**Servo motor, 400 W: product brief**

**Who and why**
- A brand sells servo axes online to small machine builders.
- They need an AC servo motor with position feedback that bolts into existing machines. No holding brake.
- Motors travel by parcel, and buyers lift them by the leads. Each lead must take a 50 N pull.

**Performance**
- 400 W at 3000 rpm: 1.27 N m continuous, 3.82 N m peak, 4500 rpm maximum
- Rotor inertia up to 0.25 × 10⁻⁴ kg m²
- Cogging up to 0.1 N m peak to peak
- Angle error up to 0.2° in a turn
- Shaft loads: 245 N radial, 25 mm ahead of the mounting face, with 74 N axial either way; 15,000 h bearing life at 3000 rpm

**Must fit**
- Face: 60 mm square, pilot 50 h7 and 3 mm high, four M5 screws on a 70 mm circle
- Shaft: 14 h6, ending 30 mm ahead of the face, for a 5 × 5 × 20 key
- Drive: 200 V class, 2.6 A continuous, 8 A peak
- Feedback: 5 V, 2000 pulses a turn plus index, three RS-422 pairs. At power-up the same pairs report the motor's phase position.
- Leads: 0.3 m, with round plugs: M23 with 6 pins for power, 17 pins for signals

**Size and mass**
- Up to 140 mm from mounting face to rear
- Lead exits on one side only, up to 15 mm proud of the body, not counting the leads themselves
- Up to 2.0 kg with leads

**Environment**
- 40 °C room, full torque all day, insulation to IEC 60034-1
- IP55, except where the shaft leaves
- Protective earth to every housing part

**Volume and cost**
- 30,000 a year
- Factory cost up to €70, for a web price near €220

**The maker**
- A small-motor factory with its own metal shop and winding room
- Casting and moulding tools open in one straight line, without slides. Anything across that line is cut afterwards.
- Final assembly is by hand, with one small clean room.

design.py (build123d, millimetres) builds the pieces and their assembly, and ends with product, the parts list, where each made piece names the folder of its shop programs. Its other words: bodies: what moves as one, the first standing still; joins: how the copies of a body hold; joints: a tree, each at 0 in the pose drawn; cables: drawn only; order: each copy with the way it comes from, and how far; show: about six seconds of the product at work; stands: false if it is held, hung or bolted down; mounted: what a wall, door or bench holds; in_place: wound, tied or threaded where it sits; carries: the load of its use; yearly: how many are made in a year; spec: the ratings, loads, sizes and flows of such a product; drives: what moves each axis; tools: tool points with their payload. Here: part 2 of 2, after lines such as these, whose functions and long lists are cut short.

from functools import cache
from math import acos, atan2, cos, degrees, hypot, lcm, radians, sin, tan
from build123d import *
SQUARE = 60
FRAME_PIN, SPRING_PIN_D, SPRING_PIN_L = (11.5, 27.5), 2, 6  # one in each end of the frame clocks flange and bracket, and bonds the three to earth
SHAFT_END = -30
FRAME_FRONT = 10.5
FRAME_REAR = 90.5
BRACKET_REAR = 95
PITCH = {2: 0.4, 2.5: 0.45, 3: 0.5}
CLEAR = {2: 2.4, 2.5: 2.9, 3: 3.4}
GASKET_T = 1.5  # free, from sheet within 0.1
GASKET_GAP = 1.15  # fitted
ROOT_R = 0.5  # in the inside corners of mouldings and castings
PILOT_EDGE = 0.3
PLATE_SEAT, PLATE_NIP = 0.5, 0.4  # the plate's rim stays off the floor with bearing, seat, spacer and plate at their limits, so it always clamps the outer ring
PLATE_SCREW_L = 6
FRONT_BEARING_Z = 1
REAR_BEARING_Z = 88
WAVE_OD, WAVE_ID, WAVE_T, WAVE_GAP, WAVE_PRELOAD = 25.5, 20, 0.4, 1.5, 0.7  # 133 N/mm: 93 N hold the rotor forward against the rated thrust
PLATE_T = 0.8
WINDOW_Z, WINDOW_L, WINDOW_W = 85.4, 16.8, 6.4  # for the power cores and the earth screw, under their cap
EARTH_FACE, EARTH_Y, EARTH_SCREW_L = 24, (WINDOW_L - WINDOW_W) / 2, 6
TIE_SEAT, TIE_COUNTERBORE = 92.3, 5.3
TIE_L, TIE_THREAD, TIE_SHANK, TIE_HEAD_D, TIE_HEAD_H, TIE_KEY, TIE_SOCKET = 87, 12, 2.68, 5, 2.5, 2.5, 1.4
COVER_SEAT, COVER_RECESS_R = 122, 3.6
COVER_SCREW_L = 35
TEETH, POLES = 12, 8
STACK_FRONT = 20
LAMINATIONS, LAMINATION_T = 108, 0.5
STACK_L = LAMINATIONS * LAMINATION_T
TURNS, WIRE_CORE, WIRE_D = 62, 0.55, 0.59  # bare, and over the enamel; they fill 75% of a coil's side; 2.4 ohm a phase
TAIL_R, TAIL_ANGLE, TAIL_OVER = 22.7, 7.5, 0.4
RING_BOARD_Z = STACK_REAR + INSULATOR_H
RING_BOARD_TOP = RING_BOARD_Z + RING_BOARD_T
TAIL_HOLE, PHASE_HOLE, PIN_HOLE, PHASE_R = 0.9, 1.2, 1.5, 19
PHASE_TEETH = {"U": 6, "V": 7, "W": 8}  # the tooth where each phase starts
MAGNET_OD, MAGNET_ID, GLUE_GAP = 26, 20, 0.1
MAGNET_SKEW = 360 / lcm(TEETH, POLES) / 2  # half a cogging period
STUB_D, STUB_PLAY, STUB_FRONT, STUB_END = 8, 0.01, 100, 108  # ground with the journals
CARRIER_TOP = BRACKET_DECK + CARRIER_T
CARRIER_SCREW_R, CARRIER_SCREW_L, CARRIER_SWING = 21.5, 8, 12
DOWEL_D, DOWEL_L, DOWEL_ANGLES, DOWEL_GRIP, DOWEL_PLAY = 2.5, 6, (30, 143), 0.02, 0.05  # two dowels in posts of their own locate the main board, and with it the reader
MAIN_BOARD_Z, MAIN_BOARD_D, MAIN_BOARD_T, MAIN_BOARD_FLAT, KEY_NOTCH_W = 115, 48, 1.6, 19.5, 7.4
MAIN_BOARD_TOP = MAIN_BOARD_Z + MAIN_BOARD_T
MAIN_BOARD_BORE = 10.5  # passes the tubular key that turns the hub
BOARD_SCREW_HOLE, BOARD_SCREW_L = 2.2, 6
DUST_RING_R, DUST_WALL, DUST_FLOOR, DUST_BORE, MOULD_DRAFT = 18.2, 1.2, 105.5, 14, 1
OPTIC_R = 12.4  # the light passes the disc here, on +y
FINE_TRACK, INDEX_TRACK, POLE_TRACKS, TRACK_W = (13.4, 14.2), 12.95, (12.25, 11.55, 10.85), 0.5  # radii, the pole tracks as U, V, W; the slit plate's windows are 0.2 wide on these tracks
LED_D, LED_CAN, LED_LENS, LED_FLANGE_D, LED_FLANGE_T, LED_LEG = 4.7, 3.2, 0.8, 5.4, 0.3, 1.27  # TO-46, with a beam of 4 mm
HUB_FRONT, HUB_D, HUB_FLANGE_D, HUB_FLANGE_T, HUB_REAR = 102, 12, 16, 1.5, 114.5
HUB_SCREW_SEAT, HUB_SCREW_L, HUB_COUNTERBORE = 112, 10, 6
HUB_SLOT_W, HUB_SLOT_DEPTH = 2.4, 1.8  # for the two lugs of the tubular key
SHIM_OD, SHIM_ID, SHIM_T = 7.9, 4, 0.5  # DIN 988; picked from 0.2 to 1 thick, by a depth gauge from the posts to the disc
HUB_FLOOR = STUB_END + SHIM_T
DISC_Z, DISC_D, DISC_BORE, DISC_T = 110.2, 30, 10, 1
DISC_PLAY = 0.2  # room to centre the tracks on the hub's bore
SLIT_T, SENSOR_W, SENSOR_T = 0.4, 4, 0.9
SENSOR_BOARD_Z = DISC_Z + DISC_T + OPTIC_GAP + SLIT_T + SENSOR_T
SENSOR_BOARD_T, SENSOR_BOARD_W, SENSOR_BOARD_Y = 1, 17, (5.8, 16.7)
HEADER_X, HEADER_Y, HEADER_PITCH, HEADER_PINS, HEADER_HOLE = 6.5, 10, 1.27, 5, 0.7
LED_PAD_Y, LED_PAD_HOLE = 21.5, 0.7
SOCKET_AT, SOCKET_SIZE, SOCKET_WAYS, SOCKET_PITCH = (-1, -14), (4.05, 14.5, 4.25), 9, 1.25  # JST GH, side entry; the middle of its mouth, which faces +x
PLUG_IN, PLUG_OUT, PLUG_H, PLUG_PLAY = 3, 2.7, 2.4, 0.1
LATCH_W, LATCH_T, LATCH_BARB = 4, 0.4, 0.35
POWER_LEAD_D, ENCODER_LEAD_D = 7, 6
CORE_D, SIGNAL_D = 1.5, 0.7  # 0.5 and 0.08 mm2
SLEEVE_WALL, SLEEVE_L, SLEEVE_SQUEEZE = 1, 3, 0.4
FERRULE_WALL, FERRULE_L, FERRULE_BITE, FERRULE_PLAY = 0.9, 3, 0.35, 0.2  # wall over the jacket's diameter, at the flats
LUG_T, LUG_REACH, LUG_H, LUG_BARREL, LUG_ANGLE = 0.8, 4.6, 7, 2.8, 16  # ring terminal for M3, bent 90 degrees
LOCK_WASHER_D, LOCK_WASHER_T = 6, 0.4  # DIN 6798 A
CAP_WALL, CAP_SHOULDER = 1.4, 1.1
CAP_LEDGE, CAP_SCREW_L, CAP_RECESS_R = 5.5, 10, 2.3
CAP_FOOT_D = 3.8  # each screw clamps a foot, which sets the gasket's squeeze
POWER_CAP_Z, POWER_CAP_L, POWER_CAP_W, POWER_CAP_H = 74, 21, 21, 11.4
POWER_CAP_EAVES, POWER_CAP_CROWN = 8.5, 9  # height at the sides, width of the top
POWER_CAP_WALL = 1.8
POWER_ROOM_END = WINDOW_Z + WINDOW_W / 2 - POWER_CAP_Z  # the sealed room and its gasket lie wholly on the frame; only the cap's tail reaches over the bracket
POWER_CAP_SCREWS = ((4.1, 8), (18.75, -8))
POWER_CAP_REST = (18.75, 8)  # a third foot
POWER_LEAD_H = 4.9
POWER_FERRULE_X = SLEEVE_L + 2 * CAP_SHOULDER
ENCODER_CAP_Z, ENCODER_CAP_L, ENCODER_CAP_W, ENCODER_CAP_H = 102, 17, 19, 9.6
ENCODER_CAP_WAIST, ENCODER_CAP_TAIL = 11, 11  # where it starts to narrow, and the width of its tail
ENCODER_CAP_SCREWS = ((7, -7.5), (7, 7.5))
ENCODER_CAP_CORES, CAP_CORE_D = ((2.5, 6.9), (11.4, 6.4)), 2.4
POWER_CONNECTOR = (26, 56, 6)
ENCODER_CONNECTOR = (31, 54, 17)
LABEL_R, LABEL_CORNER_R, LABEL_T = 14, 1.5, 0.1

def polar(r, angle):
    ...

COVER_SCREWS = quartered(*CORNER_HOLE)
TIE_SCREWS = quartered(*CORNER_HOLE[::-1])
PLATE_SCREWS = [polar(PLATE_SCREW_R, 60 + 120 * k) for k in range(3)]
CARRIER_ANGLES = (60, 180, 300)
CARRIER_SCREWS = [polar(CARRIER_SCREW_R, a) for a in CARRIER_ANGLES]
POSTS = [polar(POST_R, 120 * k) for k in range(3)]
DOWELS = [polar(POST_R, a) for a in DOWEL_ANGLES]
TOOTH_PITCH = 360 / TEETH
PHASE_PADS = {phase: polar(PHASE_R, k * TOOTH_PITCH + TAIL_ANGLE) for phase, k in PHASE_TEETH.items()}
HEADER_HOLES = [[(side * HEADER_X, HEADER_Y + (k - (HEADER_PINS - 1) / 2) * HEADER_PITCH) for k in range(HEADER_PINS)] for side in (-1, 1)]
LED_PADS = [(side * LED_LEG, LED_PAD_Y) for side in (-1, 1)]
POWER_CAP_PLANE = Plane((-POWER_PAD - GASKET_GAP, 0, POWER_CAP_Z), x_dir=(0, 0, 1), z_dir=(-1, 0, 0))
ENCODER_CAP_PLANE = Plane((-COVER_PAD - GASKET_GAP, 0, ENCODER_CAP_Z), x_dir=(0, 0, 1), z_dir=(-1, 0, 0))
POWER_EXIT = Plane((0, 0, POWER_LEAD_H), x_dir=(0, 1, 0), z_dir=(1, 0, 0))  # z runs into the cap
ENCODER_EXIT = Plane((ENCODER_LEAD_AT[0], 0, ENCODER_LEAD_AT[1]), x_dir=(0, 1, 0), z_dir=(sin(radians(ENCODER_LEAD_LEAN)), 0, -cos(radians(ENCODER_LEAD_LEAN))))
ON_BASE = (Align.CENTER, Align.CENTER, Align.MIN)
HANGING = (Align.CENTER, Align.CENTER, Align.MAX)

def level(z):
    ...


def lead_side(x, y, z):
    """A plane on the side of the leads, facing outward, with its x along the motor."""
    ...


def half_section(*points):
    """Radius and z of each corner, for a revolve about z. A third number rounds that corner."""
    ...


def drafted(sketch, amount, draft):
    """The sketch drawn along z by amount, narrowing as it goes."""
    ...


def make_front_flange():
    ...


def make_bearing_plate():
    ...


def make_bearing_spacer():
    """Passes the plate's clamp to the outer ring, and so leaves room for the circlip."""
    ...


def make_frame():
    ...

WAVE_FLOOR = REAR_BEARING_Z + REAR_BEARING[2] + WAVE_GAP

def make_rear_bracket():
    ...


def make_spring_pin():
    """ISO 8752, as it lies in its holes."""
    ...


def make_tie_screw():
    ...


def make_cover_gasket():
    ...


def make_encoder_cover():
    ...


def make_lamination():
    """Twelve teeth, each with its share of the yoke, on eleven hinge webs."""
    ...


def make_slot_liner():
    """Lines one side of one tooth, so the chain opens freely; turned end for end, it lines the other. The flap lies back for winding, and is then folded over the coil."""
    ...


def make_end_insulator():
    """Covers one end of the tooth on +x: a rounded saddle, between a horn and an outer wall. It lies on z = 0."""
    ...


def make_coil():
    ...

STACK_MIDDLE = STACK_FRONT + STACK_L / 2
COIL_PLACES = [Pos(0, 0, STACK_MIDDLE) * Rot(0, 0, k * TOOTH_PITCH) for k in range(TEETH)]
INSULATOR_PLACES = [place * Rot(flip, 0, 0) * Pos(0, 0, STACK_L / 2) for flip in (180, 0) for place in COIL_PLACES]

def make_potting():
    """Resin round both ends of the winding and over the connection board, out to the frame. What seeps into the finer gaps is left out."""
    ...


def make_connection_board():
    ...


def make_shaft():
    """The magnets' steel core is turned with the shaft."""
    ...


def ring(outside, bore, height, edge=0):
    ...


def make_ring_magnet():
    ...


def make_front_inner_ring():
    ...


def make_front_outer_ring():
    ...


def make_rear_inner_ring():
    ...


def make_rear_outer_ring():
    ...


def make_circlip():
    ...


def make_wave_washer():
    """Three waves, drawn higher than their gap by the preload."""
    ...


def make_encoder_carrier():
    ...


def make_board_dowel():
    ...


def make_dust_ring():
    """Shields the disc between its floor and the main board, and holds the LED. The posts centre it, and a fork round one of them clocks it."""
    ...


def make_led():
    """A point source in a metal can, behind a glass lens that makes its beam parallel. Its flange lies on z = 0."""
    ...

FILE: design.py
def make_disc_hub():
    """Its slotted end reaches up to the main board's hole, where a tubular key turns and holds it while the screw is tightened through the key."""
    bore, spigot = (STUB_D + STUB_PLAY / 2) / 2, (DISC_BORE - DISC_PLAY) / 2
    with BuildPart() as hub:
        revolve(half_section((bore + PILOT_EDGE, HUB_FRONT), (HUB_D / 2, HUB_FRONT), (HUB_D / 2, DISC_Z - HUB_FLANGE_T), (HUB_FLANGE_D / 2, DISC_Z - HUB_FLANGE_T), (HUB_FLANGE_D / 2, DISC_Z),
                             (spigot, DISC_Z), (spigot, HUB_REAR - PILOT_EDGE), (spigot - PILOT_EDGE, HUB_REAR), (HUB_COUNTERBORE / 2, HUB_REAR), (HUB_COUNTERBORE / 2, HUB_SCREW_SEAT),
                             (CLEAR[3] / 2, HUB_SCREW_SEAT), (CLEAR[3] / 2, HUB_FLOOR), (bore, HUB_FLOOR), (bore, HUB_FRONT + PILOT_EDGE)), Axis.Z)
        with Locations((0, 0, HUB_REAR)):
            Box(HUB_D, HUB_SLOT_W, HUB_SLOT_DEPTH, align=HANGING, mode=Mode.SUBTRACT)
    return hub.part


def make_hub_shim():
    return ring(SHIM_OD, SHIM_ID, SHIM_T)


def make_code_disc():
    """Glass with a chromium pattern: the fine track as one band (simplified), the index, and three commutation tracks for 8 poles.
    These step against the winding's phases, so that they pass the fixed reader in the order in which the magnets pass the coils."""
    with BuildPart() as disc:
        add(ring(DISC_D, DISC_BORE, DISC_T))
        with BuildSketch(level(DISC_T)):
            Circle(FINE_TRACK[1])
            Circle(FINE_TRACK[0], mode=Mode.SUBTRACT)
            with Locations((0, INDEX_TRACK)):
                Rectangle(0.2, TRACK_W)
            for phase, r in enumerate(POLE_TRACKS):
                for pair in range(POLES // 2):
                    SlotArc(CenterArc((0, 0), r, (pair - phase / 3) * 720 / POLES, 360 / POLES, mode=Mode.PRIVATE), TRACK_W)
        extrude(amount=-0.05, mode=Mode.SUBTRACT)
    return disc.part


def make_slit_plate():
    with BuildPart() as plate:
        Box(SENSOR_W, SENSOR_W, SLIT_T, align=ON_BASE)
    return plate.part


def make_photo_sensor():
    with BuildPart() as sensor:
        Box(SENSOR_W, SENSOR_W, SENSOR_T, align=ON_BASE)
    return sensor.part


def make_sensor_board():
    with BuildPart() as board:
        with BuildSketch():
            Circle(SENSOR_BOARD_Y[1])
            with Locations((0, SENSOR_BOARD_Y[0])):
                Rectangle(SENSOR_BOARD_W, SENSOR_BOARD_Y[1], align=(Align.CENTER, Align.MIN), mode=Mode.INTERSECT)
            with Locations(*sum(HEADER_HOLES, [])):
                Circle(HEADER_HOLE / 2, mode=Mode.SUBTRACT)
        extrude(amount=SENSOR_BOARD_T)
    return board.part


def make_pin_header():
    """Its plastic strip lies on z = 0 and spaces the two boards."""
    strip = MAIN_BOARD_Z - SENSOR_BOARD_Z - SENSOR_BOARD_T
    with BuildPart() as header:
        Box(2.1, HEADER_PINS * HEADER_PITCH, strip, align=ON_BASE)
        with Locations((0, 0, -SENSOR_BOARD_T - 0.4)), GridLocations(0, HEADER_PITCH, 1, HEADER_PINS):
            Box(0.4, 0.4, SENSOR_BOARD_T + strip + MAIN_BOARD_T + 1, align=ON_BASE)
    return header.part


def make_main_board():
    """The notches and the flat let a key reach the carrier's screws over its whole swing; the flat also passes the lead's cores."""
    with BuildPart() as board:
        with BuildSketch():
            Circle(MAIN_BOARD_D / 2)
            with Locations((-MAIN_BOARD_FLAT, 0)):
                Rectangle(MAIN_BOARD_D, MAIN_BOARD_D, align=(Align.MAX, Align.CENTER), mode=Mode.SUBTRACT)
            for angle in CARRIER_ANGLES[::2]:
                with Locations(polar(MAIN_BOARD_FLAT + KEY_NOTCH_W / 2, angle)):
                    RectangleRounded(KEY_NOTCH_W, KEY_NOTCH_W, 1.2, rotation=angle, mode=Mode.SUBTRACT)
            for places, d in (([(0, 0)], MAIN_BOARD_BORE), (POSTS, BOARD_SCREW_HOLE), (DOWELS, DOWEL_D + DOWEL_PLAY), (sum(HEADER_HOLES, []), HEADER_HOLE), (LED_PADS, LED_PAD_HOLE)):
                with Locations(*places):
                    Circle(d / 2, mode=Mode.SUBTRACT)
        extrude(amount=MAIN_BOARD_T)
    return board.part


PLUG_W, PLUG_Z = (SOCKET_WAYS + 1) * SOCKET_PITCH, 0.4
LATCH_Z = SOCKET_SIZE[2] - 0.4 - LATCH_T - PLUG_PLAY / 2


def make_encoder_socket():
    """Its mouth is at x = 0. The way for the latch keys the plug, and ends in a window for the barb."""
    with BuildPart() as socket:
        Box(*SOCKET_SIZE, align=(Align.MIN, Align.CENTER, Align.MIN))
        with Locations((0, 0, PLUG_Z)):
            for width, height in ((PLUG_W, PLUG_H), (LATCH_W, LATCH_Z + LATCH_T - PLUG_Z)):
                Box(PLUG_IN, width + PLUG_PLAY, height + PLUG_PLAY / 2, align=(Align.MIN, Align.CENTER, Align.MIN), mode=Mode.SUBTRACT)
        with Locations((PLUG_IN / 3, 0, LATCH_Z)):
            Box(PLUG_IN / 2, LATCH_W + PLUG_PLAY, SOCKET_SIZE[2], align=(Align.MIN, Align.CENTER, Align.MIN), mode=Mode.SUBTRACT)
    return socket.part


def make_encoder_plug():
    """A springy latch lies along its back."""
    top, catch = LATCH_Z + LATCH_T, PLUG_IN / 3 + PLUG_PLAY / 2
    with BuildPart() as plug:
        with Locations((-PLUG_OUT, 0, PLUG_Z)):
            Box(PLUG_OUT + PLUG_IN, PLUG_W, PLUG_H, align=(Align.MIN, Align.CENTER, Align.MIN))
        with BuildSketch(Plane.XZ):
            Polygon((-PLUG_OUT, PLUG_Z), (LATCH_T - PLUG_OUT, PLUG_Z), (LATCH_T - PLUG_OUT, LATCH_Z), (catch + 1.3, LATCH_Z), (catch + 1.3, top),
                    (catch, top + LATCH_BARB + PLUG_PLAY / 2), (catch, top), (-PLUG_OUT, top), align=None)
        extrude(amount=LATCH_W / 2, both=True)
    return plug.part


# ======== Leads

def socket_d(lead):
    return lead + 2 * SLEEVE_WALL - SLEEVE_SQUEEZE


def ferrule_af(lead):
    return lead + 2 * FERRULE_WALL


def screw_notches(screws, ways, r, z=0):
    """A notch round each screw, open to the sides named by ways."""
    with BuildSketch(level(z)) as plan:
        for (x, y), (along, across) in zip(screws, ways):
            with Locations((x + along * r, y + across * r)):
                RectangleRounded(2 * r * (1 + abs(along)), 2 * r * (1 + abs(across)), r - 0.01)
    return plan.sketch


def screw_recesses(screws, ways, height):
    return drafted(screw_notches(screws, ways, CAP_RECESS_R, CAP_LEDGE), height - CAP_LEDGE + 1, -MOULD_DRAFT)


def cap_feet(places):
    with BuildPart() as feet:
        with Locations(*places):
            Cylinder(CAP_FOOT_D / 2, GASKET_GAP, align=HANGING)
            Hole(CLEAR[2] / 2 - 0.05)
    return feet.part


def screw_holes(screws):
    with BuildSketch() as plan:
        with Locations(*screws):
            Circle(CLEAR[2] / 2 - 0.05)
    return drafted(plan.sketch, CAP_LEDGE, -MOULD_DRAFT / 2)


POWER_CAP_WAYS = [(1 if x > POWER_CAP_L / 2 else 0, 1 if y > 0 else -1) for x, y in POWER_CAP_SCREWS]
ENCODER_CAP_WAYS = [(0, 1 if y > 0 else -1) for x, y in ENCODER_CAP_SCREWS]


def across(x0, x1, width, r=0.3):
    """A rectangle in a cap's plan, from x0 to x1."""
    with BuildSketch() as plan:
        with Locations(((x0 + x1) / 2, 0)):
            RectangleRounded(x1 - x0, width, r)
    return plan.sketch


def power_room_plan(block):
    """The sealed room, behind and beside the block that holds the lead, which ends at x = block."""
    holder, boss = across(-1, block, ferrule_af(POWER_LEAD_D) + 2 * CAP_WALL, 0.6), screw_notches(POWER_CAP_SCREWS[:1], POWER_CAP_WAYS, CAP_FOOT_D / 2 + POWER_CAP_WALL)
    room = across(POWER_CAP_WALL, POWER_ROOM_END, POWER_CAP_W - 2 * POWER_CAP_WALL, 0.8)
    with BuildSketch() as plan:
        add(room)
        add([holder, boss], mode=Mode.SUBTRACT)
    return plan.sketch


def under_roof(plan, wall=0):
    """The plan drawn up with draft to the power cap's roof, which slopes to both sides, or to wall under it."""
    slope = (POWER_CAP_H - POWER_CAP_EAVES) / (POWER_CAP_W - POWER_CAP_CROWN) * 2
    crown, top = POWER_CAP_CROWN / 2, POWER_CAP_H - wall
    with BuildSketch(Plane.YZ.offset(-1)) as gable:
        Polygon((-POWER_CAP_W, -1), (POWER_CAP_W, -1), (POWER_CAP_W, top - (POWER_CAP_W - crown) * slope), (crown, top), (-crown, top), (-POWER_CAP_W, top - (POWER_CAP_W - crown) * slope), align=None)
        fillet(gable.vertices().group_by(Axis.Y)[-1], 6)
    with BuildPart() as block:
        add(drafted(plan, POWER_CAP_H + 1, MOULD_DRAFT * (0.6 if wall else 1)))
        extrude(gable.sketch, amount=POWER_CAP_L + 2, dir=(1, 0, 0), mode=Mode.INTERSECT)
    return block.part


def arch(width, x0, x1):
    """A slot along the power lead that is round over it and open to the cap's base."""
    with BuildSketch(Plane.YZ) as section:
        with Locations((0, POWER_LEAD_H)):
            Circle(width / 2)
        Trapezoid(width + 2 * POWER_LEAD_H * tan(radians(MOULD_DRAFT)), POWER_LEAD_H, 90 - MOULD_DRAFT, align=(Align.CENTER, Align.MIN))
    with BuildPart() as slot:
        add(drafted(across(x0, x1, POWER_CAP_W), POWER_CAP_H, MOULD_DRAFT * 0.6))
        extrude(section.sketch, amount=POWER_CAP_L, both=True, mode=Mode.INTERSECT)
    return slot.part


def power_cap_room():
    """From the front: a lip, the sleeve's pocket, a shoulder, the ferrule's pocket, a second shoulder, the room for the cores, and two cores in the tail."""
    rear = POWER_FERRULE_X + FERRULE_L + FERRULE_PLAY
    with BuildPart() as room:
        add(arch(POWER_LEAD_D + 0.1, -2, rear + CAP_SHOULDER + 1))
        add(arch(socket_d(POWER_LEAD_D), CAP_SHOULDER - 0.1, CAP_SHOULDER + SLEEVE_L + 0.1))
        for plan in (across(POWER_FERRULE_X - 0.1, rear, ferrule_af(POWER_LEAD_D) + FERRULE_PLAY + 0.1), power_room_plan(rear + CAP_SHOULDER),
                     across(POWER_ROOM_END + POWER_CAP_WALL, POWER_CAP_L - CAP_WALL, POWER_CAP_CROWN, 0.8)):
            add(under_roof(plan, CAP_WALL - 0.1))
        with Locations(POWER_CAP_REST):
            Cone(CLEAR[2] / 2 - 0.05, CLEAR[2] / 2 - 0.2, POWER_CAP_EAVES - CAP_WALL, align=ON_BASE)
    return room.part


def make_power_cap():
    """It goes on last, over the lead with its sleeve and ferrule."""
    with BuildPart() as cap:
        add(under_roof(across(0, POWER_CAP_L, POWER_CAP_W, 0.8)))
        roof, walls = (cap.faces().filter_by(lambda face: low < face.normal_at().Z < low + 1) for low in (0.5, -0.5))
        fillet([edge for edge in roof.edges() if edge in walls.edges()], ROOT_R)
        add(power_cap_room(), mode=Mode.SUBTRACT)
        add(screw_recesses(POWER_CAP_SCREWS, POWER_CAP_WAYS, POWER_CAP_H), mode=Mode.SUBTRACT)
        add(screw_holes(POWER_CAP_SCREWS), mode=Mode.SUBTRACT)
        add(cap_feet([*POWER_CAP_SCREWS, POWER_CAP_REST]))
    return cap.part


def encoder_cap_plan(inside=False):
    with BuildSketch() as plan:
        if inside:
            with Locations((ENCODER_CAP_L / 2 + 0.5, 0)):
                RectangleRounded(ENCODER_CAP_L - 2 * CAP_WALL - 1, ferrule_af(ENCODER_LEAD_D) + FERRULE_PLAY + 0.2, 1.5)
        else:
            side = [(0, ENCODER_CAP_W / 2), (ENCODER_CAP_WAIST, ENCODER_CAP_W / 2), (ENCODER_CAP_L, ENCODER_CAP_TAIL / 2)]
            Polygon(*[(x, -y) for x, y in side], *side[::-1], align=None)
            fillet(plan.vertices(), 2)
    return plan.sketch


def encoder_cap_block():
    """The cap's outer body, with a slanted face between two cheeks where the lead leaves."""
    with BuildSketch() as gap:
        Rectangle(2 * ENCODER_CAP_L, socket_d(ENCODER_LEAD_D) + 1.4)
    with BuildPart() as scoop:
        add(drafted(gap.sketch, ENCODER_CAP_H + 1, -MOULD_DRAFT))
        split(bisect_by=ENCODER_EXIT, keep=Keep.BOTTOM)
    with BuildPart() as block:
        add(drafted(encoder_cap_plan(), ENCODER_CAP_H, MOULD_DRAFT))
        fillet(block.edges().group_by(Axis.Z)[-1], 0.8)
        add(scoop.part, mode=Mode.SUBTRACT)
    return block.part


def encoder_cap_room():
    """The room behind the lead's socket, whose walls hold the ferrule's flats, and two cores in each cheek. The rim of the cover's window stops the ferrule inward."""
    with BuildPart() as room:
        add(drafted(encoder_cap_plan(inside=True), ENCODER_CAP_H - CAP_WALL, MOULD_DRAFT))
        fillet(room.edges().group_by(Axis.Z)[-1], ROOT_R)
        split(bisect_by=ENCODER_EXIT.offset(SLEEVE_L + CAP_SHOULDER), keep=Keep.TOP)
        with Locations(*[(x, side * y) for x, y in ENCODER_CAP_CORES for side in (-1, 1)]):
            Cone(CAP_CORE_D / 2, CAP_CORE_D / 2 - 0.15, CAP_LEDGE + 1, align=ON_BASE)
    return room.part


def encoder_cap_shell():
    with BuildPart() as shell:
        add(encoder_cap_block())
        add(encoder_cap_room(), mode=Mode.SUBTRACT)
        add(screw_recesses(ENCODER_CAP_SCREWS, ENCODER_CAP_WAYS, ENCODER_CAP_H), mode=Mode.SUBTRACT)
        add(screw_holes(ENCODER_CAP_SCREWS), mode=Mode.SUBTRACT)
        add(cap_feet(ENCODER_CAP_SCREWS))
    return shell.part


def make_encoder_cap():
    with BuildPart() as cap:
        add(encoder_cap_shell())
        with Locations(ENCODER_EXIT):
            Cylinder(socket_d(ENCODER_LEAD_D) / 2, SLEEVE_L, align=ON_BASE, mode=Mode.SUBTRACT)
            Cylinder(ENCODER_LEAD_D / 2 + 0.1, SLEEVE_L + CAP_SHOULDER + 0.2, align=ON_BASE, mode=Mode.SUBTRACT)
    return cap.part


def cap_gasket(outline, opening, screws, ways):
    """An unbroken band that passes inside the feet."""
    notches = screw_notches(screws, ways, CAP_FOOT_D / 2 + 0.15)
    with BuildPart() as gasket:
        with BuildSketch():
            add(outline)
            add([opening, notches], mode=Mode.SUBTRACT)
        extrude(amount=GASKET_T)
    return gasket.part


def make_power_cap_gasket():
    return cap_gasket(across(0, POWER_ROOM_END + POWER_CAP_WALL, POWER_CAP_W, 0.8), power_room_plan(POWER_FERRULE_X - 0.1), POWER_CAP_SCREWS[:1], POWER_CAP_WAYS)


def make_encoder_cap_gasket():
    return cap_gasket(encoder_cap_plan(), encoder_cap_plan(inside=True), ENCODER_CAP_SCREWS, ENCODER_CAP_WAYS)


def make_power_sleeve():
    """Fills the cap's slot round the lead, and stands on the gasket with its flat foot, toward -y."""
    width = POWER_LEAD_D + 2 * SLEEVE_WALL
    with BuildPart() as sleeve:
        with BuildSketch():
            Circle(width / 2)
            Rectangle(width, POWER_LEAD_H, align=(Align.CENTER, Align.MAX))
        extrude(amount=SLEEVE_L)
        chamfer(sleeve.edges().filter_by(Plane.XY), PILOT_EDGE)
        Hole(POWER_LEAD_D / 2)
    return sleeve.part


def make_encoder_sleeve():
    return ring(ENCODER_LEAD_D + 2 * SLEEVE_WALL, ENCODER_LEAD_D, SLEEVE_L, PILOT_EDGE)


def ferrule(lead):
    """As crimped, with two flats across x."""
    with BuildPart() as crimp:
        with BuildSketch():
            RegularPolygon(ferrule_af(lead) / 2, 6, major_radius=False, rotation=30)
            Circle(lead / 2 - FERRULE_BITE, mode=Mode.SUBTRACT)
        extrude(amount=FERRULE_L)
    return crimp.part


def make_power_ferrule():
    return ferrule(POWER_LEAD_D)


def make_encoder_ferrule():
    return ferrule(ENCODER_LEAD_D)


def make_earth_lug():
    """The ring lies on z = 0, and the barrel stands up beside it."""
    edge = LUG_REACH + LUG_BARREL / 2
    with BuildPart() as lug:
        with BuildSketch():
            Circle(5.5 / 2)
            Rectangle(edge, LUG_BARREL - 0.8, align=(Align.MAX, Align.CENTER))
            Circle(3.2 / 2, mode=Mode.SUBTRACT)
        extrude(amount=LUG_T)
        with Locations((-edge, 0)):
            Box(LUG_T, LUG_BARREL - 0.8, LUG_H / 2, align=(Align.MIN, Align.CENTER, Align.MIN))
        with Locations((-LUG_REACH, 0, LUG_H)):
            Cylinder(LUG_BARREL / 2, 4.5, align=HANGING)
            Cylinder(CORE_D / 2 + 0.05, 4.5, align=HANGING, mode=Mode.SUBTRACT)
    return lug.part


def connector(d, length, contacts, lead):
    """A round male connector, from its saddle clamp (z = 0) over a fluted back shell and a collar to the keyed, threaded nose."""
    r, nose, collar, shell, neck = d / 2, length - 10, length - 22, length - 34, lead / 2 + 2.5
    with BuildPart() as body:
        revolve(half_section((lead / 2, 0), (neck, 0), (neck, 11), (r - 5, 13), (r - 3, shell), (r - 3, collar - 1), (r - 1, collar), (r, collar + 1), (r, nose - 1), (r - 1, nose),
                             (r - 1.5, nose), (r - 1.5, length - 1), (r - 2.5, length), (r - 3.5, length), (r - 3.5, nose - 2), (0, nose - 2), (0, 16), (lead / 2, 16)), Axis.Z)
        with Locations((0, 0, 13)), PolarLocations(r - 2, 10):
            Cylinder(2, collar - 15, align=ON_BASE, mode=Mode.SUBTRACT)
        with Locations((-neck - 1.5, 0, 5), (neck + 1.5, 0, 5)):
            Box(5, 6, 7)
            Cylinder(2.2, 9, rotation=(90, 0, 0))
        with Locations((0, 0, nose - 2)):
            for radius, count in ((0.45 * r, min(contacts, 12)), (0.2 * r, contacts - 12)):
                if count > 0:
                    with PolarLocations(radius, count):
                        Cylinder(1 if contacts < 12 else 0.5, 8, align=ON_BASE)
        with Locations((0, r - 3.7, nose - 2)):
            Box(2, 1.6, 10, align=ON_BASE)
    return body.part


def make_power_connector():
    return connector(*POWER_CONNECTOR, POWER_LEAD_D)


def make_encoder_connector():
    return connector(*ENCODER_CONNECTOR, ENCODER_LEAD_D)


def make_warning_label():
    """A yellow triangle, printed with a black rim and the sign for a hot surface."""
    with BuildPart() as label:
        with BuildSketch() as triangle:
            RegularPolygon(LABEL_R, 3, rotation=90)
            fillet(triangle.vertices(), LABEL_CORNER_R)
        extrude(amount=LABEL_T)
    return label.part


# ======== Standard screws and washers

def shank(d, length):
    tip = 0.12 * d
    return (0, -length), (d / 2 - tip, -length), (d / 2, tip - length), (d / 2, 0)


def pan_screw(d, length):
    """ISO 7045."""
    head, height = {2: (4, 1.6), 3: (5.6, 2.4)}[d]
    with BuildPart() as screw:
        with BuildSketch(Plane.XZ):
            with BuildLine():
                Polyline((0.29 * head, height), (0, height), *shank(d, length), (head / 2, 0), (head / 2, 0.42 * height))
                RadiusArc((head / 2, 0.42 * height), (0.29 * head, height), -0.7 * height)
            make_face()
        revolve(axis=Axis.Z)
        for plane in (Plane.XZ, Plane.YZ):
            with BuildSketch(plane):
                Polygon((-0.27 * head, height), (-0.08 * head, 0.3 * height), (0.08 * head, 0.3 * height), (0.27 * head, height), align=None)
            extrude(amount=0.06 * head, both=True, mode=Mode.SUBTRACT)
    return screw.part


def cap_screw(d, length):
    """ISO 4762."""
    head, key = {2.5: (4.5, 2), 3: (5.5, 2.5)}[d]
    with BuildPart() as screw:
        revolve(half_section(*shank(d, length), (head / 2, 0), (head / 2, 0.9 * d), (head / 2 - 0.08 * d, d), (0, d)), Axis.Z)
        with BuildSketch(level(d)):
            RegularPolygon(key / 2, 6, major_radius=False)
        extrude(amount=-0.55 * d, mode=Mode.SUBTRACT)
    return screw.part


WASHER_T = 0.5


def make_plate_screw():
    return pan_screw(2, PLATE_SCREW_L)


def make_board_screw():
    return pan_screw(2, BOARD_SCREW_L)


def make_cap_screw():
    return pan_screw(2, CAP_SCREW_L)


def make_earth_screw():
    return pan_screw(3, EARTH_SCREW_L)


def make_cover_screw():
    return cap_screw(3, COVER_SCREW_L)


def make_hub_screw():
    return cap_screw(3, HUB_SCREW_L)


def make_carrier_screw():
    return cap_screw(2.5, CARRIER_SCREW_L)


def make_carrier_washer():
    return ring(6, 2.7, WASHER_T)


def make_earth_washer():
    """Serrated, as pressed flat."""
    with BuildPart() as washer:
        add(ring(LOCK_WASHER_D, 3.2, LOCK_WASHER_T))
        with PolarLocations(LOCK_WASHER_D / 2, 9):
            Box(1.4, 0.3, LOCK_WASHER_T, align=ON_BASE, mode=Mode.SUBTRACT)
    return washer.part


# ======== Places. The motor lies on a flat, its shaft toward -y and its leads on the left.

MOTOR = Location((0, 0, SQUARE / 2), (-90, 0, 0))
POWER_CAP = MOTOR * POWER_CAP_PLANE.location
ENCODER_CAP = MOTOR * ENCODER_CAP_PLANE.location
LUG = MOTOR * lead_side(EARTH_FACE, EARTH_Y, WINDOW_Z).location * Rot(0, 0, 90 + LUG_ANGLE)
SOCKET = MOTOR * Pos(*SOCKET_AT, MAIN_BOARD_TOP) * Rot(0, 0, 180)
POWER_MOUTH, ENCODER_MOUTH = POWER_CAP * POWER_EXIT.location, ENCODER_CAP * ENCODER_EXIT.location
POWER_FERRULE, ENCODER_FERRULE = POWER_MOUTH * Pos(0, 0, POWER_FERRULE_X), ENCODER_MOUTH * Pos(0, 0, SLEEVE_L + CAP_SHOULDER)
SQUEEZE = (GASKET_T - GASKET_GAP) / 2


def lying(size, x, y, turn, dip):
    height = size[0] / 2 * cos(radians(dip)) + (size[1] - 11) * sin(radians(dip))
    return Pos(x, y, height) * Rot(0, 0, -turn) * Rot(-90 - dip, 0, 0)


POWER_PLUG = lying(POWER_CONNECTOR, 21, 196, 3, 5)
ENCODER_PLUG = lying(ENCODER_CONNECTOR, -17, 186, 9, 8)


def at(z, x=0, y=0):
    """A place in the motor, facing the rear."""
    return MOTOR * Pos(x, y, z)


def facing_front(z, x=0, y=0):
    return at(z, x, y) * Rot(180, 0, 0)


if __name__ == "__main__":
    lamination, liner, coil, insulator, magnet = make_lamination(), make_slot_liner(), make_coil(), make_end_insulator(), make_ring_magnet()
    tie_screw, plate_screw, cover_screw, cap_screw_m2, board_screw = make_tie_screw(), make_plate_screw(), make_cover_screw(), make_cap_screw(), make_board_screw()
    carrier_screw, carrier_washer, header, spring_pin, dowel = make_carrier_screw(), make_carrier_washer(), make_pin_header(), make_spring_pin(), make_board_dowel()
    assembly = Compound(children=[
        MOTOR * make_frame(),  # Frame-1
        MOTOR * make_front_flange(),  # Front flange-1
        MOTOR * make_rear_bracket(),  # Rear bracket-1
        *[at(z - SPRING_PIN_L / 2, *FRAME_PIN) * spring_pin for z in (FRAME_FRONT, FRAME_REAR)],  # Spring pin
        *[at(TIE_SEAT, x, y) * tie_screw for x, y in TIE_SCREWS],  # Tie screw
        facing_front(PLATE_SEAT) * make_bearing_plate(),  # Bearing plate-1
        facing_front(FRONT_BEARING_Z) * make_bearing_spacer(),  # Bearing spacer-1
        *[facing_front(PLATE_SEAT - PLATE_T, x, y) * plate_screw for x, y in PLATE_SCREWS],  # Plate screw
        *[at(STACK_FRONT + k * LAMINATION_T) * lamination for k in range(LAMINATIONS)],  # Lamination
        *[MOTOR * place * Rot(flip, 0, 0) * Rot(0, 0, -TOOTH_PITCH / 2) * liner for flip in (0, 180) for place in COIL_PLACES],  # Slot liner
        *[MOTOR * place * insulator for place in INSULATOR_PLACES],  # End insulator
        *[MOTOR * place * coil for place in COIL_PLACES],  # Coil
        MOTOR * make_potting(),  # Potting-1
        at(RING_BOARD_Z) * make_connection_board(),  # Connection board-1
        LUG * make_earth_lug(),  # Earth lug-1
        LUG * Pos(0, 0, LUG_T) * make_earth_washer(),  # Earth washer-1
        LUG * Pos(0, 0, LUG_T + LOCK_WASHER_T) * make_earth_screw(),  # Earth screw-1
        MOTOR * make_shaft(),  # Shaft-1
        *[at(STACK_FRONT + k * STACK_L / 2) * Rot(0, 0, k * MAGNET_SKEW) * magnet for k in range(2)],  # Ring magnet
        at(FRONT_BEARING_Z) * make_front_inner_ring(),  # Front inner ring-1
        at(FRONT_BEARING_Z) * make_front_outer_ring(),  # Front outer ring-1
        at(REAR_BEARING_Z) * make_rear_inner_ring(),  # Rear inner ring-1
        at(REAR_BEARING_Z) * make_rear_outer_ring(),  # Rear outer ring-1
        facing_front(FRONT_BEARING_Z) * make_circlip(),  # Circlip-1
        facing_front(WAVE_FLOOR) * make_wave_washer(),  # Wave washer-1
        MOTOR * make_encoder_carrier(),  # Encoder carrier-1
        *[at(CARRIER_TOP, x, y) * carrier_washer for x, y in CARRIER_SCREWS],  # Carrier washer
        *[at(CARRIER_TOP + WASHER_T, x, y) * carrier_screw for x, y in CARRIER_SCREWS],  # Carrier screw
        *[at(MAIN_BOARD_TOP - DOWEL_L, x, y) * dowel for x, y in DOWELS],  # Board dowel
        MOTOR * make_dust_ring(),  # Dust ring-1
        at(DUST_FLOOR - LED_FLANGE_T, 0, OPTIC_R) * make_led(),  # LED-1
        at(STUB_END) * make_hub_shim(),  # Hub shim-1
        MOTOR * make_disc_hub(),  # Disc hub-1
        at(DISC_Z) * make_code_disc(),  # Code disc-1
        at(HUB_SCREW_SEAT) * make_hub_screw(),  # Hub screw-1
        facing_front(SENSOR_BOARD_Z - SENSOR_T, 0, OPTIC_R) * make_slit_plate(),  # Slit plate-1
        facing_front(SENSOR_BOARD_Z, 0, OPTIC_R) * make_photo_sensor(),  # Photo sensor-1
        at(SENSOR_BOARD_Z + SENSOR_BOARD_T) * Rot(0, 180, 0) * make_sensor_board(),  # Sensor board-1
        *[at(SENSOR_BOARD_Z + SENSOR_BOARD_T, side * HEADER_X, HEADER_Y) * header for side in (-1, 1)],  # Pin header
        at(MAIN_BOARD_Z) * make_main_board(),  # Main board-1
        *[at(MAIN_BOARD_TOP, x, y) * board_screw for x, y in POSTS],  # Board screw
        SOCKET * make_encoder_socket(),  # Encoder socket-1
        SOCKET * make_encoder_plug(),  # Encoder plug-1

        at(BRACKET_REAR - SQUEEZE) * make_cover_gasket(),  # Cover gasket-1
        MOTOR * make_encoder_cover(),  # Encoder cover-1
        *[at(COVER_SEAT, x, y) * cover_screw for x, y in COVER_SCREWS],  # Cover screw
        POWER_CAP * Pos(0, 0, SQUEEZE - GASKET_T) * make_power_cap_gasket(),  # Power cap gasket-1
        POWER_CAP * make_power_cap(),  # Power cap-1
        POWER_MOUTH * Pos(0, 0, CAP_SHOULDER) * make_power_sleeve(),  # Power sleeve-1
        POWER_FERRULE * make_power_ferrule(),  # Power ferrule-1
        ENCODER_CAP * Pos(0, 0, SQUEEZE - GASKET_T) * make_encoder_cap_gasket(),  # Encoder cap gasket-1
        ENCODER_CAP * make_encoder_cap(),  # Encoder cap-1
        ENCODER_MOUTH * make_encoder_sleeve(),  # Encoder sleeve-1
        ENCODER_FERRULE * make_encoder_ferrule(),  # Encoder ferrule-1
        *[cap * Pos(x, y, CAP_LEDGE) * cap_screw_m2 for cap, screws in ((POWER_CAP, POWER_CAP_SCREWS), (ENCODER_CAP, ENCODER_CAP_SCREWS)) for x, y in screws],  # Cap screw
        POWER_PLUG * make_power_connector(),  # Power connector-1
        ENCODER_PLUG * make_encoder_connector(),  # Encoder connector-1
        Pos(0, STACK_MIDDLE, SQUARE) * make_warning_label(),  # Warning label-1
    ])


# ======== Leads and cores

def way(place, point, heading):
    """A point of a cable and its heading there, both given in that place's axes."""
    return ["stator", list((place * Pos(point)).position), list(((place * Pos(heading)).position - place.position).normalized())]


def cable(d, finish, *through):
    return {"d": d, "finish": finish, "through": list(through)}


def lead(d, crimp, mouth, loop, plug):
    """A jacket about 320 long, from its ferrule, over the motor, into its connector. Its squeezed end within the ferrule is left out."""
    return cable(d, "#2b2a2e rubber", way(crimp, (0, 0, 0), (0, 0, -1)), way(mouth, (0, 0, 0), (0, 0, -1)), *[way(Pos(), *p) for p in loop], way(plug, (0, 0, 0), (0, 0, 1)), way(plug, (0, 0, 16), (0, 0, 1)))


POWER_LOOP = [((-39, 54, 37), (-0.25, -0.8, 0.54)), ((-45, 39, 52), (-0.19, -0.52, 0.83)), ((-45, 33, 72), (0.18, 0, 0.98)), ((-38.5, 39, 92), (0.37, 0.49, 0.79)),
              ((-30, 53, 106), (0.41, 0.78, 0.47)), ((-11.5, 91, 113.5), (0.38, 0.91, -0.15)), ((0.5, 128, 93.5), (0.2, 0.68, -0.71)), ((11, 151, 58.5), (0.21, 0.45, -0.87)),
              ((19, 176, 24), (0.16, 0.8, -0.57))]
ENCODER_LOOP = [((-52, 93.5, 32), (-0.59, -0.78, 0.23)), ((-60, 77, 40.5), (-0.27, -0.76, 0.6)), ((-67, 59.5, 76), (0.01, -0.04, 1)), ((-55.5, 75.5, 109.5), (0.49, 0.74, 0.46)),
                ((-36.5, 111, 111.5), (0.38, 0.86, -0.34)), ((-23, 139, 85), (0.25, 0.46, -0.85)), ((-15, 155, 48), (0.02, 0.48, -0.88))]
CORE_BEND = 3 * CORE_D
CORE_Z = POWER_CAP_Z + POWER_FERRULE_X + FERRULE_L + CORE_BEND  # where the power cores pass the frame's window
SLACK_R, SLACK_Z = 15, 122  # the signal cores' loop behind the main board


def power_core(y, finish, *through):
    return cable(CORE_D, finish, way(POWER_FERRULE, (y, 0, 0), (0, 0, 1)), way(POWER_FERRULE, (y, 0, FERRULE_L), (0, 0, 1)), *through)


def phase_core(k, phase, finish):
    """From the jacket, through the frame's window, round the bearing boss and down through the resin into the phase's pad."""
    y, angle, pad = (0.5 - k) * CORE_D, PHASE_TEETH[phase] * TOOTH_PITCH + TAIL_ANGLE, Vector(*PHASE_PADS[phase], CORE_Z)
    window = Vector(-SQUARE / 2 - 1, -(k + 1) * (CORE_D + 0.1), CORE_Z)
    run = Vector(*polar(1, angle + (180, 110, 100)[k]))
    detour = [way(MOTOR, (*polar(PHASE_R + 2.5, angle - TOOTH_PITCH), CORE_Z), polar(1, angle + 75))] * (k == 2)
    return power_core(y, finish, way(MOTOR, window, (1, -0.2, 0)), *detour, way(MOTOR, pad - run * CORE_BEND, run),
                      way(MOTOR, pad - (0, 0, CORE_BEND), (0, 0, -1)), way(MOTOR, (*PHASE_PADS[phase], RING_BOARD_TOP), (0, 0, -1)))


def earth_core(finish):
    """One bend from the jacket into the lug's barrel, which stands in the window: none of it lies in the rotor's room."""
    return power_core(1.5 * CORE_D, finish, way(LUG, (-LUG_REACH, 0, LUG_H), (0, 0, -1)), way(LUG, (-LUG_REACH, 0, LUG_H - 4), (0, 0, -1)))


def signal_core(k, finish):
    """Through the cover's window, three quarters round the board and into way k of the plug. The loop lets the cover stand 60 mm aside while the plug goes in."""
    u, v, y = (k // 3 - 1) * (SIGNAL_D + 0.05), (k % 3 - 1) * (SIGNAL_D + 0.05), (k - (SOCKET_WAYS - 1) / 2) * SOCKET_PITCH
    low = PLUG_Z + PLUG_H / 2
    loop = [way(MOTOR, (*polar(r, a), z), (*polar(1, a - 90), rise)) for a, r, z, rise in
            ((135, SLACK_R + 2.5 + u, SLACK_Z + v, 0), (70, SLACK_R + u, SLACK_Z + v, 0), (0, SLACK_R + y / 2, SLACK_Z + v, 0), (-40, y - SOCKET_AT[1] + 1, SLACK_Z - 1.5, -0.25))]
    return cable(SIGNAL_D, finish, way(ENCODER_FERRULE, (u, v, 0), (0, 0, 1)), way(ENCODER_FERRULE, (u, v, FERRULE_L), (0, 0, 1)),
                 way(MOTOR, (-25 - v / 2, u, 113.5 + v), (0.75, 0, 0.66)), way(MOTOR, (-21.5 - v, 1.5 + u, 118.5), (0.35, 0.45, 0.82)), *loop,
                 way(SOCKET, (-PLUG_OUT - 1.5, y, low), (1, 0, 0)), way(SOCKET, (-PLUG_OUT, y, low), (1, 0, 0)))


def led_wire(x, finish):
    """From the LED's leg, through the notch in the dust ring and up to its pad on the main board."""
    z, r = CARRIER_TOP + 1.2, 3.5
    return cable(SIGNAL_D, finish, way(MOTOR, (x, OPTIC_R + 0.25, z), (0, 1, 0)), way(MOTOR, (x, LED_PAD_Y - r, z), (0, 1, 0)), way(MOTOR, (x, LED_PAD_Y, z + r), (0, 0, 1)), way(MOTOR, (x, LED_PAD_Y, MAIN_BOARD_Z), (0, 0, 1)))


def copies(name, count):
    return [f"{name}-{k + 1}" for k in range(count)]


def put(names, side, travel):
    return {"put": [names] if isinstance(names, str) else names, "from": side, "travel": travel}


def made(folder, material, finish, **more):
    return {"folder": folder, "material": material, "finish": finish, **more}


def bought(name, material, finish, grams, **more):
    return {"bought": name, "material": material, "finish": finish, "grams": grams, **more}


FRONT, REAR, LEFT = [0, -1, 0], [0, 1, 0], [-1, 0, 0]
ENCODER_OUT = way(ENCODER_MOUTH, (0, 0, 0), (0, 0, -1))[2]
STACK, COILS, LINERS = copies("Lamination", LAMINATIONS), copies("Coil", TEETH), copies("Slot liner", 2 * TEETH)
INSULATORS = copies("End insulator", 2 * TEETH)
AXIS = [0, 0, SQUARE / 2]
TORQUE, PEAK_TORQUE, TOP_RPM, RADIAL_LOAD, THRUST_LOAD = 1.27, 3.82, 4500, 245, 74

product = {
    "name": "AC servo motor 400 W, 60 mm flange",
    "yearly": 30000,
    "pieces": {
        "Front flange": made("front_flange", "aluminium A380", "aluminium"),
        "Bearing plate": made("bearing_plate", "steel DC01", "black paint"),
        "Bearing spacer": made("bearing_spacer", "aluminium 6061-T6", "aluminium"),
        "Frame": made("frame", "aluminium 6063-T6", "#3b383f paint"),
        "Rear bracket": made("rear_bracket", "aluminium A380", "aluminium"),
        "Tie screw": made("tie_screw", "bolt steel 23MnB4", "blackened steel", threads=[{"male": True, "d": 3, "pitch": PITCH[3], "from": [0, 0, TIE_THREAD - TIE_L], "to": [0, 0, -TIE_L]}]),
        "Cover gasket": made("cover_gasket", "rubber NBR", "black rubber"),
        "Encoder cover": made("encoder_cover", "aluminium A380", "aluminium"),
        "Lamination": made("lamination", "electrical steel M400-50A", "steel"),
        "Slot liner": made("slot_liner", "PET with aramid faces, class F", "white plastic"),
        "End insulator": made("end_insulator", "PBT-GF30 V0", "#e6dfc8 plastic"),
        "Connection board": made("connection_board", "FR4", "green"),
        "Shaft": made("shaft", "steel C45", "steel"),
        "Encoder carrier": made("encoder_carrier", "aluminium A380", "aluminium"),
        "Dust ring": made("dust_ring", "PBT-GF30", "black plastic"),
        "Disc hub": made("disc_hub", "aluminium 6061-T6", "aluminium"),
        "Sensor board": made("sensor_board", "FR4", "green"),
        "Main board": made("main_board", "FR4", "green"),
        "Power cap": made("power_cap", "PBT-GF30 V0", "black plastic"),
        "Encoder cap": made("encoder_cap", "PBT-GF30 V0", "black plastic"),
        "Power cap gasket": made("power_cap_gasket", "rubber NBR", "black rubber"),
        "Encoder cap gasket": made("encoder_cap_gasket", "rubber NBR", "black rubber"),
        "Power sleeve": made("power_sleeve", "rubber NBR", "black rubber"),
        "Encoder sleeve": made("encoder_sleeve", "rubber NBR", "black rubber"),
        "Coil": bought(f"enamelled copper wire {WIRE_CORE} mm, class F, {TURNS} turns of the 200 V stator winding", "copper", "copper", 17.5),
        "Potting": bought("filled epoxy potting resin", "epoxy", "#4a3b2a plastic", 24),
        "Ring magnet": bought(f"NdFeB rotor ring magnet {MAGNET_OD} x {MAGNET_ID} x {STACK_L / 2:g}, radially oriented, {POLES} poles, N42SH", "neodymium", "nickel", 43.9),
        "Front inner ring": {"bought": "BEARING 6202"},
        "Front outer ring": {"bought": "BEARING 6202"},
        "Rear inner ring": {"bought": "BEARING 6000"},
        "Rear outer ring": {"bought": "BEARING 6000"},
        "Circlip": bought("circlip DIN 471 15 x 1", "spring steel", "blackened steel", 0.7, flexible=True),
        "Wave washer": bought(f"wave spring washer {WAVE_OD} x {WAVE_ID} x {WAVE_T} for 26 mm bearings, 93 N", "spring steel", "blackened steel", 0.6, flexible=True),
        "Hub shim": bought("shim washer DIN 988 4 x 8 x 0.5", "steel", "steel", 0.14),
        "Code disc": bought("glass code disc 30 mm, 2000 lines, index, 8-pole commutation", "glass", "clear", 1.6),
        "Slit plate": bought("glass slit plate for a 2000-line disc", "glass", "clear", 0.02),
        "Photo sensor": bought("six-channel encoder photo IC, 5 V, to 125 C, QFN 4 x 4", "epoxy", "black plastic", 0.04),
        "LED": bought("infrared point-source LED 850 nm with collimating lens, TO-46, 20 mA, to 125 C", "steel", "nickel", 0.3),
        "Pin header": bought("pin header 1 x 5, 1.27 mm pitch", "brass", "black plastic", 0.1),
        "Encoder socket": bought("JST GH socket SM09B-GHS-TB, to 105 C", "PA6", "#e6dfc8 plastic", 0.3),
        "Encoder plug": bought("JST GH latching plug GHR-09V-S, to 105 C", "PBT", "#d9822b plastic", 0.2),
        "Earth lug": bought("earth ring terminal M3, bent 90 degrees, 0.5 mm2", "copper", "tin", 0.35),
        "Power ferrule": bought("hexagon crimp ferrule for a 7 mm cable", "brass", "tin", 0.9),
        "Encoder ferrule": bought("hexagon crimp ferrule for a 6 mm cable", "brass", "tin", 0.8),
        "Power connector": bought("round power plug M23, 6 pins, 250 V 10 A, with cable clamp", "PA6", "#2b2a2e plastic", 32),
        "Encoder connector": bought("round signal plug, 17 pins, with cable clamp", "PA6", "#2b2a2e plastic", 38),
        "Warning label": bought("hot-surface warning label, self-adhesive polyester, to 120 C", "PET", "#f2c230 plastic", 0.04),
        "Plate screw": {"bought": f"ISO7045 M2x{PLATE_SCREW_L}", "finish": "blackened steel"},
        "Board screw": {"bought": f"ISO7045 M2x{BOARD_SCREW_L}"},
        "Cap screw": {"bought": f"ISO7045 M2x{CAP_SCREW_L}"},
        "Earth screw": {"bought": f"ISO7045 M3x{EARTH_SCREW_L}"},
        "Earth washer": bought("serrated lock washer DIN 6798 A 3.2", "spring steel", "zinc steel", 0.06),
        "Spring pin": bought(f"slotted spring pin ISO 8752 {SPRING_PIN_D} x {SPRING_PIN_L}, stainless", "stainless spring steel 301", "steel", 0.09),
        "Board dowel": {"bought": f"ISO2338 {DOWEL_D}x{DOWEL_L}"},
        "Cover screw": {"bought": f"ISO4762 M3x{COVER_SCREW_L}"},
        "Hub screw": {"bought": f"ISO4762 M3x{HUB_SCREW_L}"},
        "Carrier screw": {"bought": f"ISO4762 M2.5x{CARRIER_SCREW_L}"},
        "Carrier washer": {"bought": "ISO7089 M2.5"},
    },
    "bodies": {
        "stator": ["Frame-1"],
        "rotor": ["Shaft-1", *copies("Ring magnet", 2), "Front inner ring-1", "Rear inner ring-1", "Circlip-1", "Hub shim-1", "Disc hub-1", "Code disc-1", "Hub screw-1"],
    },
    # Every screw but the earth screw goes in with sealing thread locker, and the frame's two bare ends get anaerobic sealant; neither is drawn
    "joins": [
        *[[a, b, "glue"] for a, b in zip(STACK, STACK[1:])],  # bonding varnish
        *[[a, "Frame-1", "press"] for a in STACK],  # the frame is shrunk on at 130 C
        *[["Spring pin-1", piece, "press"] for piece in ("Frame-1", "Front flange-1")],
        *[["Spring pin-2", piece, "press"] for piece in ("Frame-1", "Rear bracket-1")],
        *[[coil, end, "tie"] for coil, end in zip(COILS * 2, INSULATORS)],
        *[[coil, "Connection board-1", "solder"] for coil in COILS],
        *[["Potting-1", piece, "glue"] for piece in [*INSULATORS, "Connection board-1", "Frame-1"]],
        *[[magnet, "Shaft-1", "glue"] for magnet in copies("Ring magnet", 2)],  # silicone adhesive, in beads with room between them
        ["Front inner ring-1", "Shaft-1", "press"],
        ["Rear inner ring-1", "Shaft-1", "press"],
        ["Code disc-1", "Disc hub-1", "glue"],
        *[[dowel, "Encoder carrier-1", "press"] for dowel in copies("Board dowel", 2)],
        ["Dust ring-1", "Encoder carrier-1", "glue"],
        ["LED-1", "Dust ring-1", "glue"],
        ["Slit plate-1", "Photo sensor-1", "glue"],
        ["Photo sensor-1", "Sensor board-1", "solder"],
        *[[header, board, "solder"] for header in copies("Pin header", 2) for board in ("Sensor board-1", "Main board-1")],
        ["Encoder socket-1", "Main board-1", "solder"],
        ["Encoder plug-1", "Encoder socket-1", "snap"],
        ["Power sleeve-1", "Power cap-1", "press"],
        ["Encoder sleeve-1", "Encoder cap-1", "press"],
        ["Warning label-1", "Frame-1", "glue"],
    ],
    "joints": [{"name": "shaft", "type": "hinge", "on": "stator", "moves": "rotor", "at": AXIS, "axis": FRONT}],
    "drives": [{"joint": "shaft", "by": ["Coil-1", "Ring magnet-1"], "rated": TORQUE, "peak": PEAK_TORQUE, "speed": TOP_RPM * 6, "brake": False}],
    "tools": [{"on": "Shaft-1", "at": [0, SHAFT_END + 5, SQUARE / 2], "payload_kg": 25}],
    # Supply, all from the servo drive in its own cabinet, which has the fuses and the overcurrent and overload trips, and whose contactor the stop button opens:
    #   200 V three-phase PWM, 2.6 A rms (8 A peak): power connector, power lead, cores U, V and W, connection board, four coils in series a phase, star point.
    #   Earth: power connector, green-yellow core, lug on the bare post of the rear bracket; from there a spring pin to the frame and its stack, and another to the flange.
    #   5 V, 120 mA: encoder connector, encoder lead, plug, main board; from there the LED by two wires and the sensor board by two headers.
    #   Feedback: pairs A, B and S at RS-422 levels, from the main board's line driver through the same lead; for the first 0.1 s after power-up they carry U, V and W. There is no brake, fan or heat sensor.
    "cables": [
        lead(POWER_LEAD_D, POWER_FERRULE, POWER_MOUTH, POWER_LOOP, POWER_PLUG),
        lead(ENCODER_LEAD_D, ENCODER_FERRULE, ENCODER_MOUTH, ENCODER_LOOP, ENCODER_PLUG),
        *[phase_core(k, phase, f"{colour} plastic") for k, (phase, colour) in enumerate(zip("UVW", ("red", "white", "blue")))],
        earth_core("#9bb822 plastic"),
        *[signal_core(k, f"{colour} plastic") for k, colour in enumerate(("red", "black", "blue", "white", "green", "yellow", "orange", "brown", "grey"))],
        led_wire(-LED_LEG, "black plastic"),
        led_wire(LED_LEG, "red plastic"),
    ],
    "order": [
        {"put": ["Frame-1"]},
        put("Spring pin-1", FRONT, 5),
        put("Spring pin-2", REAR, 5),
        {"group": "stator", "steps": [
            {"put": STACK[:1]},
            *[put(sheet, REAR, 2) for sheet in STACK[1:]],
            put(LINERS[:TEETH], REAR, 59),
            put(LINERS[TEETH:], REAR, 59),
            put(INSULATORS[:TEETH], FRONT, 5),
            put(INSULATORS[TEETH:], REAR, 5),
            *[{"put": [coil], "in_place": "wound"} for coil in COILS],  # with the chain open; the liners' flaps are then folded, and it is rolled shut on a mandrel
            put("Connection board-1", REAR, 5)]},
        put("@stator", REAR, 79),
        # The three phase cores, with the cap's gasket on them, pass the window and are soldered while the frame is open
        {"put": ["Potting-1"], "in_place": "poured"},  # round a mandrel, with the cap's screw hole plugged
        put("Front flange-1", FRONT, 10),
        {"group": "bracket", "steps": [{"put": ["Rear bracket-1"]}, put("Wave washer-1", FRONT, 18)]},
        put("@bracket", REAR, 15),
        put(copies("Tie screw", 4), REAR, 94),
        put("Power cap gasket-1", LEFT, 5),
        put("Earth lug-1", LEFT, 10),
        put("Earth washer-1", LEFT, 10),
        put("Earth screw-1", LEFT, 15),
        put("Power sleeve-1", LEFT, 5),
        put("Power ferrule-1", LEFT, 5),
        put("Power cap-1", LEFT, 14),
        put(copies("Cap screw", 4)[:2], LEFT, 15),
        {"group": "rotor", "steps": [
            {"put": ["Shaft-1"]},
            put("Ring magnet-1", REAR, 91),
            put("Ring magnet-2", REAR, 64),  # both are magnetised on the shaft, in a fixture that has the skew
            put(["Front inner ring-1", "Front outer ring-1"], FRONT, 45),
            put("Circlip-1", FRONT, 35),
            put(["Rear inner ring-1", "Rear outer ring-1"], REAR, 22)]},
        put("@rotor", FRONT, 114),
        put("Bearing spacer-1", FRONT, 35),
        put("Bearing plate-1", FRONT, 35),
        put(copies("Plate screw", 3), FRONT, 10),
        {"group": "carrier", "steps": [{"put": ["Encoder carrier-1"]}, put(copies("Board dowel", 2), REAR, 6)]},
        put("@carrier", REAR, 15),
        put(copies("Carrier washer", 3), REAR, 16),
        put(copies("Carrier screw", 3), REAR, 24),
        {"group": "light", "steps": [{"put": ["Dust ring-1"]}, put("LED-1", FRONT, 12)]},
        put("@light", REAR, 18),
        {"group": "disc", "steps": [{"put": ["Disc hub-1"]}, put("Code disc-1", REAR, 6)]},  # on a spindle, its fine track is centred within 0.01 under a camera before the adhesive is cured
        put("Hub shim-1", REAR, 10),
        put("@disc", REAR, 15),
        {"group": "reader", "steps": [{"put": ["Sensor board-1"]}, put("Photo sensor-1", FRONT, 3), put("Slit plate-1", FRONT, 3)]},  # the slits are set on the chip's marks under a camera
        {"group": "boards", "steps": [
            {"put": ["Main board-1"]},
            put("Encoder socket-1", REAR, 5),
            put(copies("Pin header", 2), FRONT, 5),
            put("@reader", FRONT, 4)]},  # a jig on the dowel holes holds the slits within 0.02 of their place while the headers are soldered
        put("@boards", REAR, 8),
        put(copies("Board screw", 3), REAR, 10),  # then the LED's wires are soldered
        put("Hub screw-1", REAR, 15),  # direct current holds the rotor, the tubular key turns the hub to the edge of track U, and the screw locks it
        put("Cover gasket-1", REAR, 28),
        {"group": "encoder lead", "steps": [{"put": ["Encoder cap-1"]}, put("Encoder sleeve-1", ENCODER_OUT, 8), put("Encoder ferrule-1", [-v for v in ENCODER_OUT], 10)]},
        {"group": "cover", "steps": [
            {"put": ["Encoder cover-1"]},
            put("Encoder cap gasket-1", LEFT, 5),
            put("@encoder lead", LEFT, 6),  # the plug passes gasket and window end first
            put(copies("Cap screw", 4)[2:], LEFT, 15)]},
        put("Encoder plug-1", [1, 0, 0], 5),  # with the cover held aside on its cores
        put("@cover", REAR, 28),
        put(copies("Cover screw", 4), REAR, 42),
        put("Warning label-1", [0, 0, 1], 5),
        put(["Power connector-1", "Encoder connector-1"], REAR, 20),
    ],
    "show": [
        {"move": {"shaft": 90}, "seconds": 0.8},
        {"move": {"shaft": 180}, "seconds": 0.8},
        {"move": {"shaft": 900}, "seconds": 2.2, "steady": True},
        {"move": {"shaft": 0}, "seconds": 2.2},
    ],
    "carries": [{"on": ["Shaft-1"], "newtons": RADIAL_LOAD}],
    "stands": False,
    "mounted": ["Front flange-1"],
    "spec": {
        "grams": 1770,
        "volts": 200,
        "watts": 400,
        "ip": 55,  # but for the gap round the shaft
        "mates": [["Front flange-1", "PCD 70"]],
        "loads": [
            {"on": "Shaft-1", "newtons": RADIAL_LOAD, "way": [0, 0, -1], "at": [0, SHAFT_END + 5, SQUARE / 2]},
            {"on": "Shaft-1", "newtons": THRUST_LOAD, "way": REAR, "at": [0, SHAFT_END, SQUARE / 2]},
            {"joint": "shaft", "newton_metres": PEAK_TORQUE},
        ],
    },
}
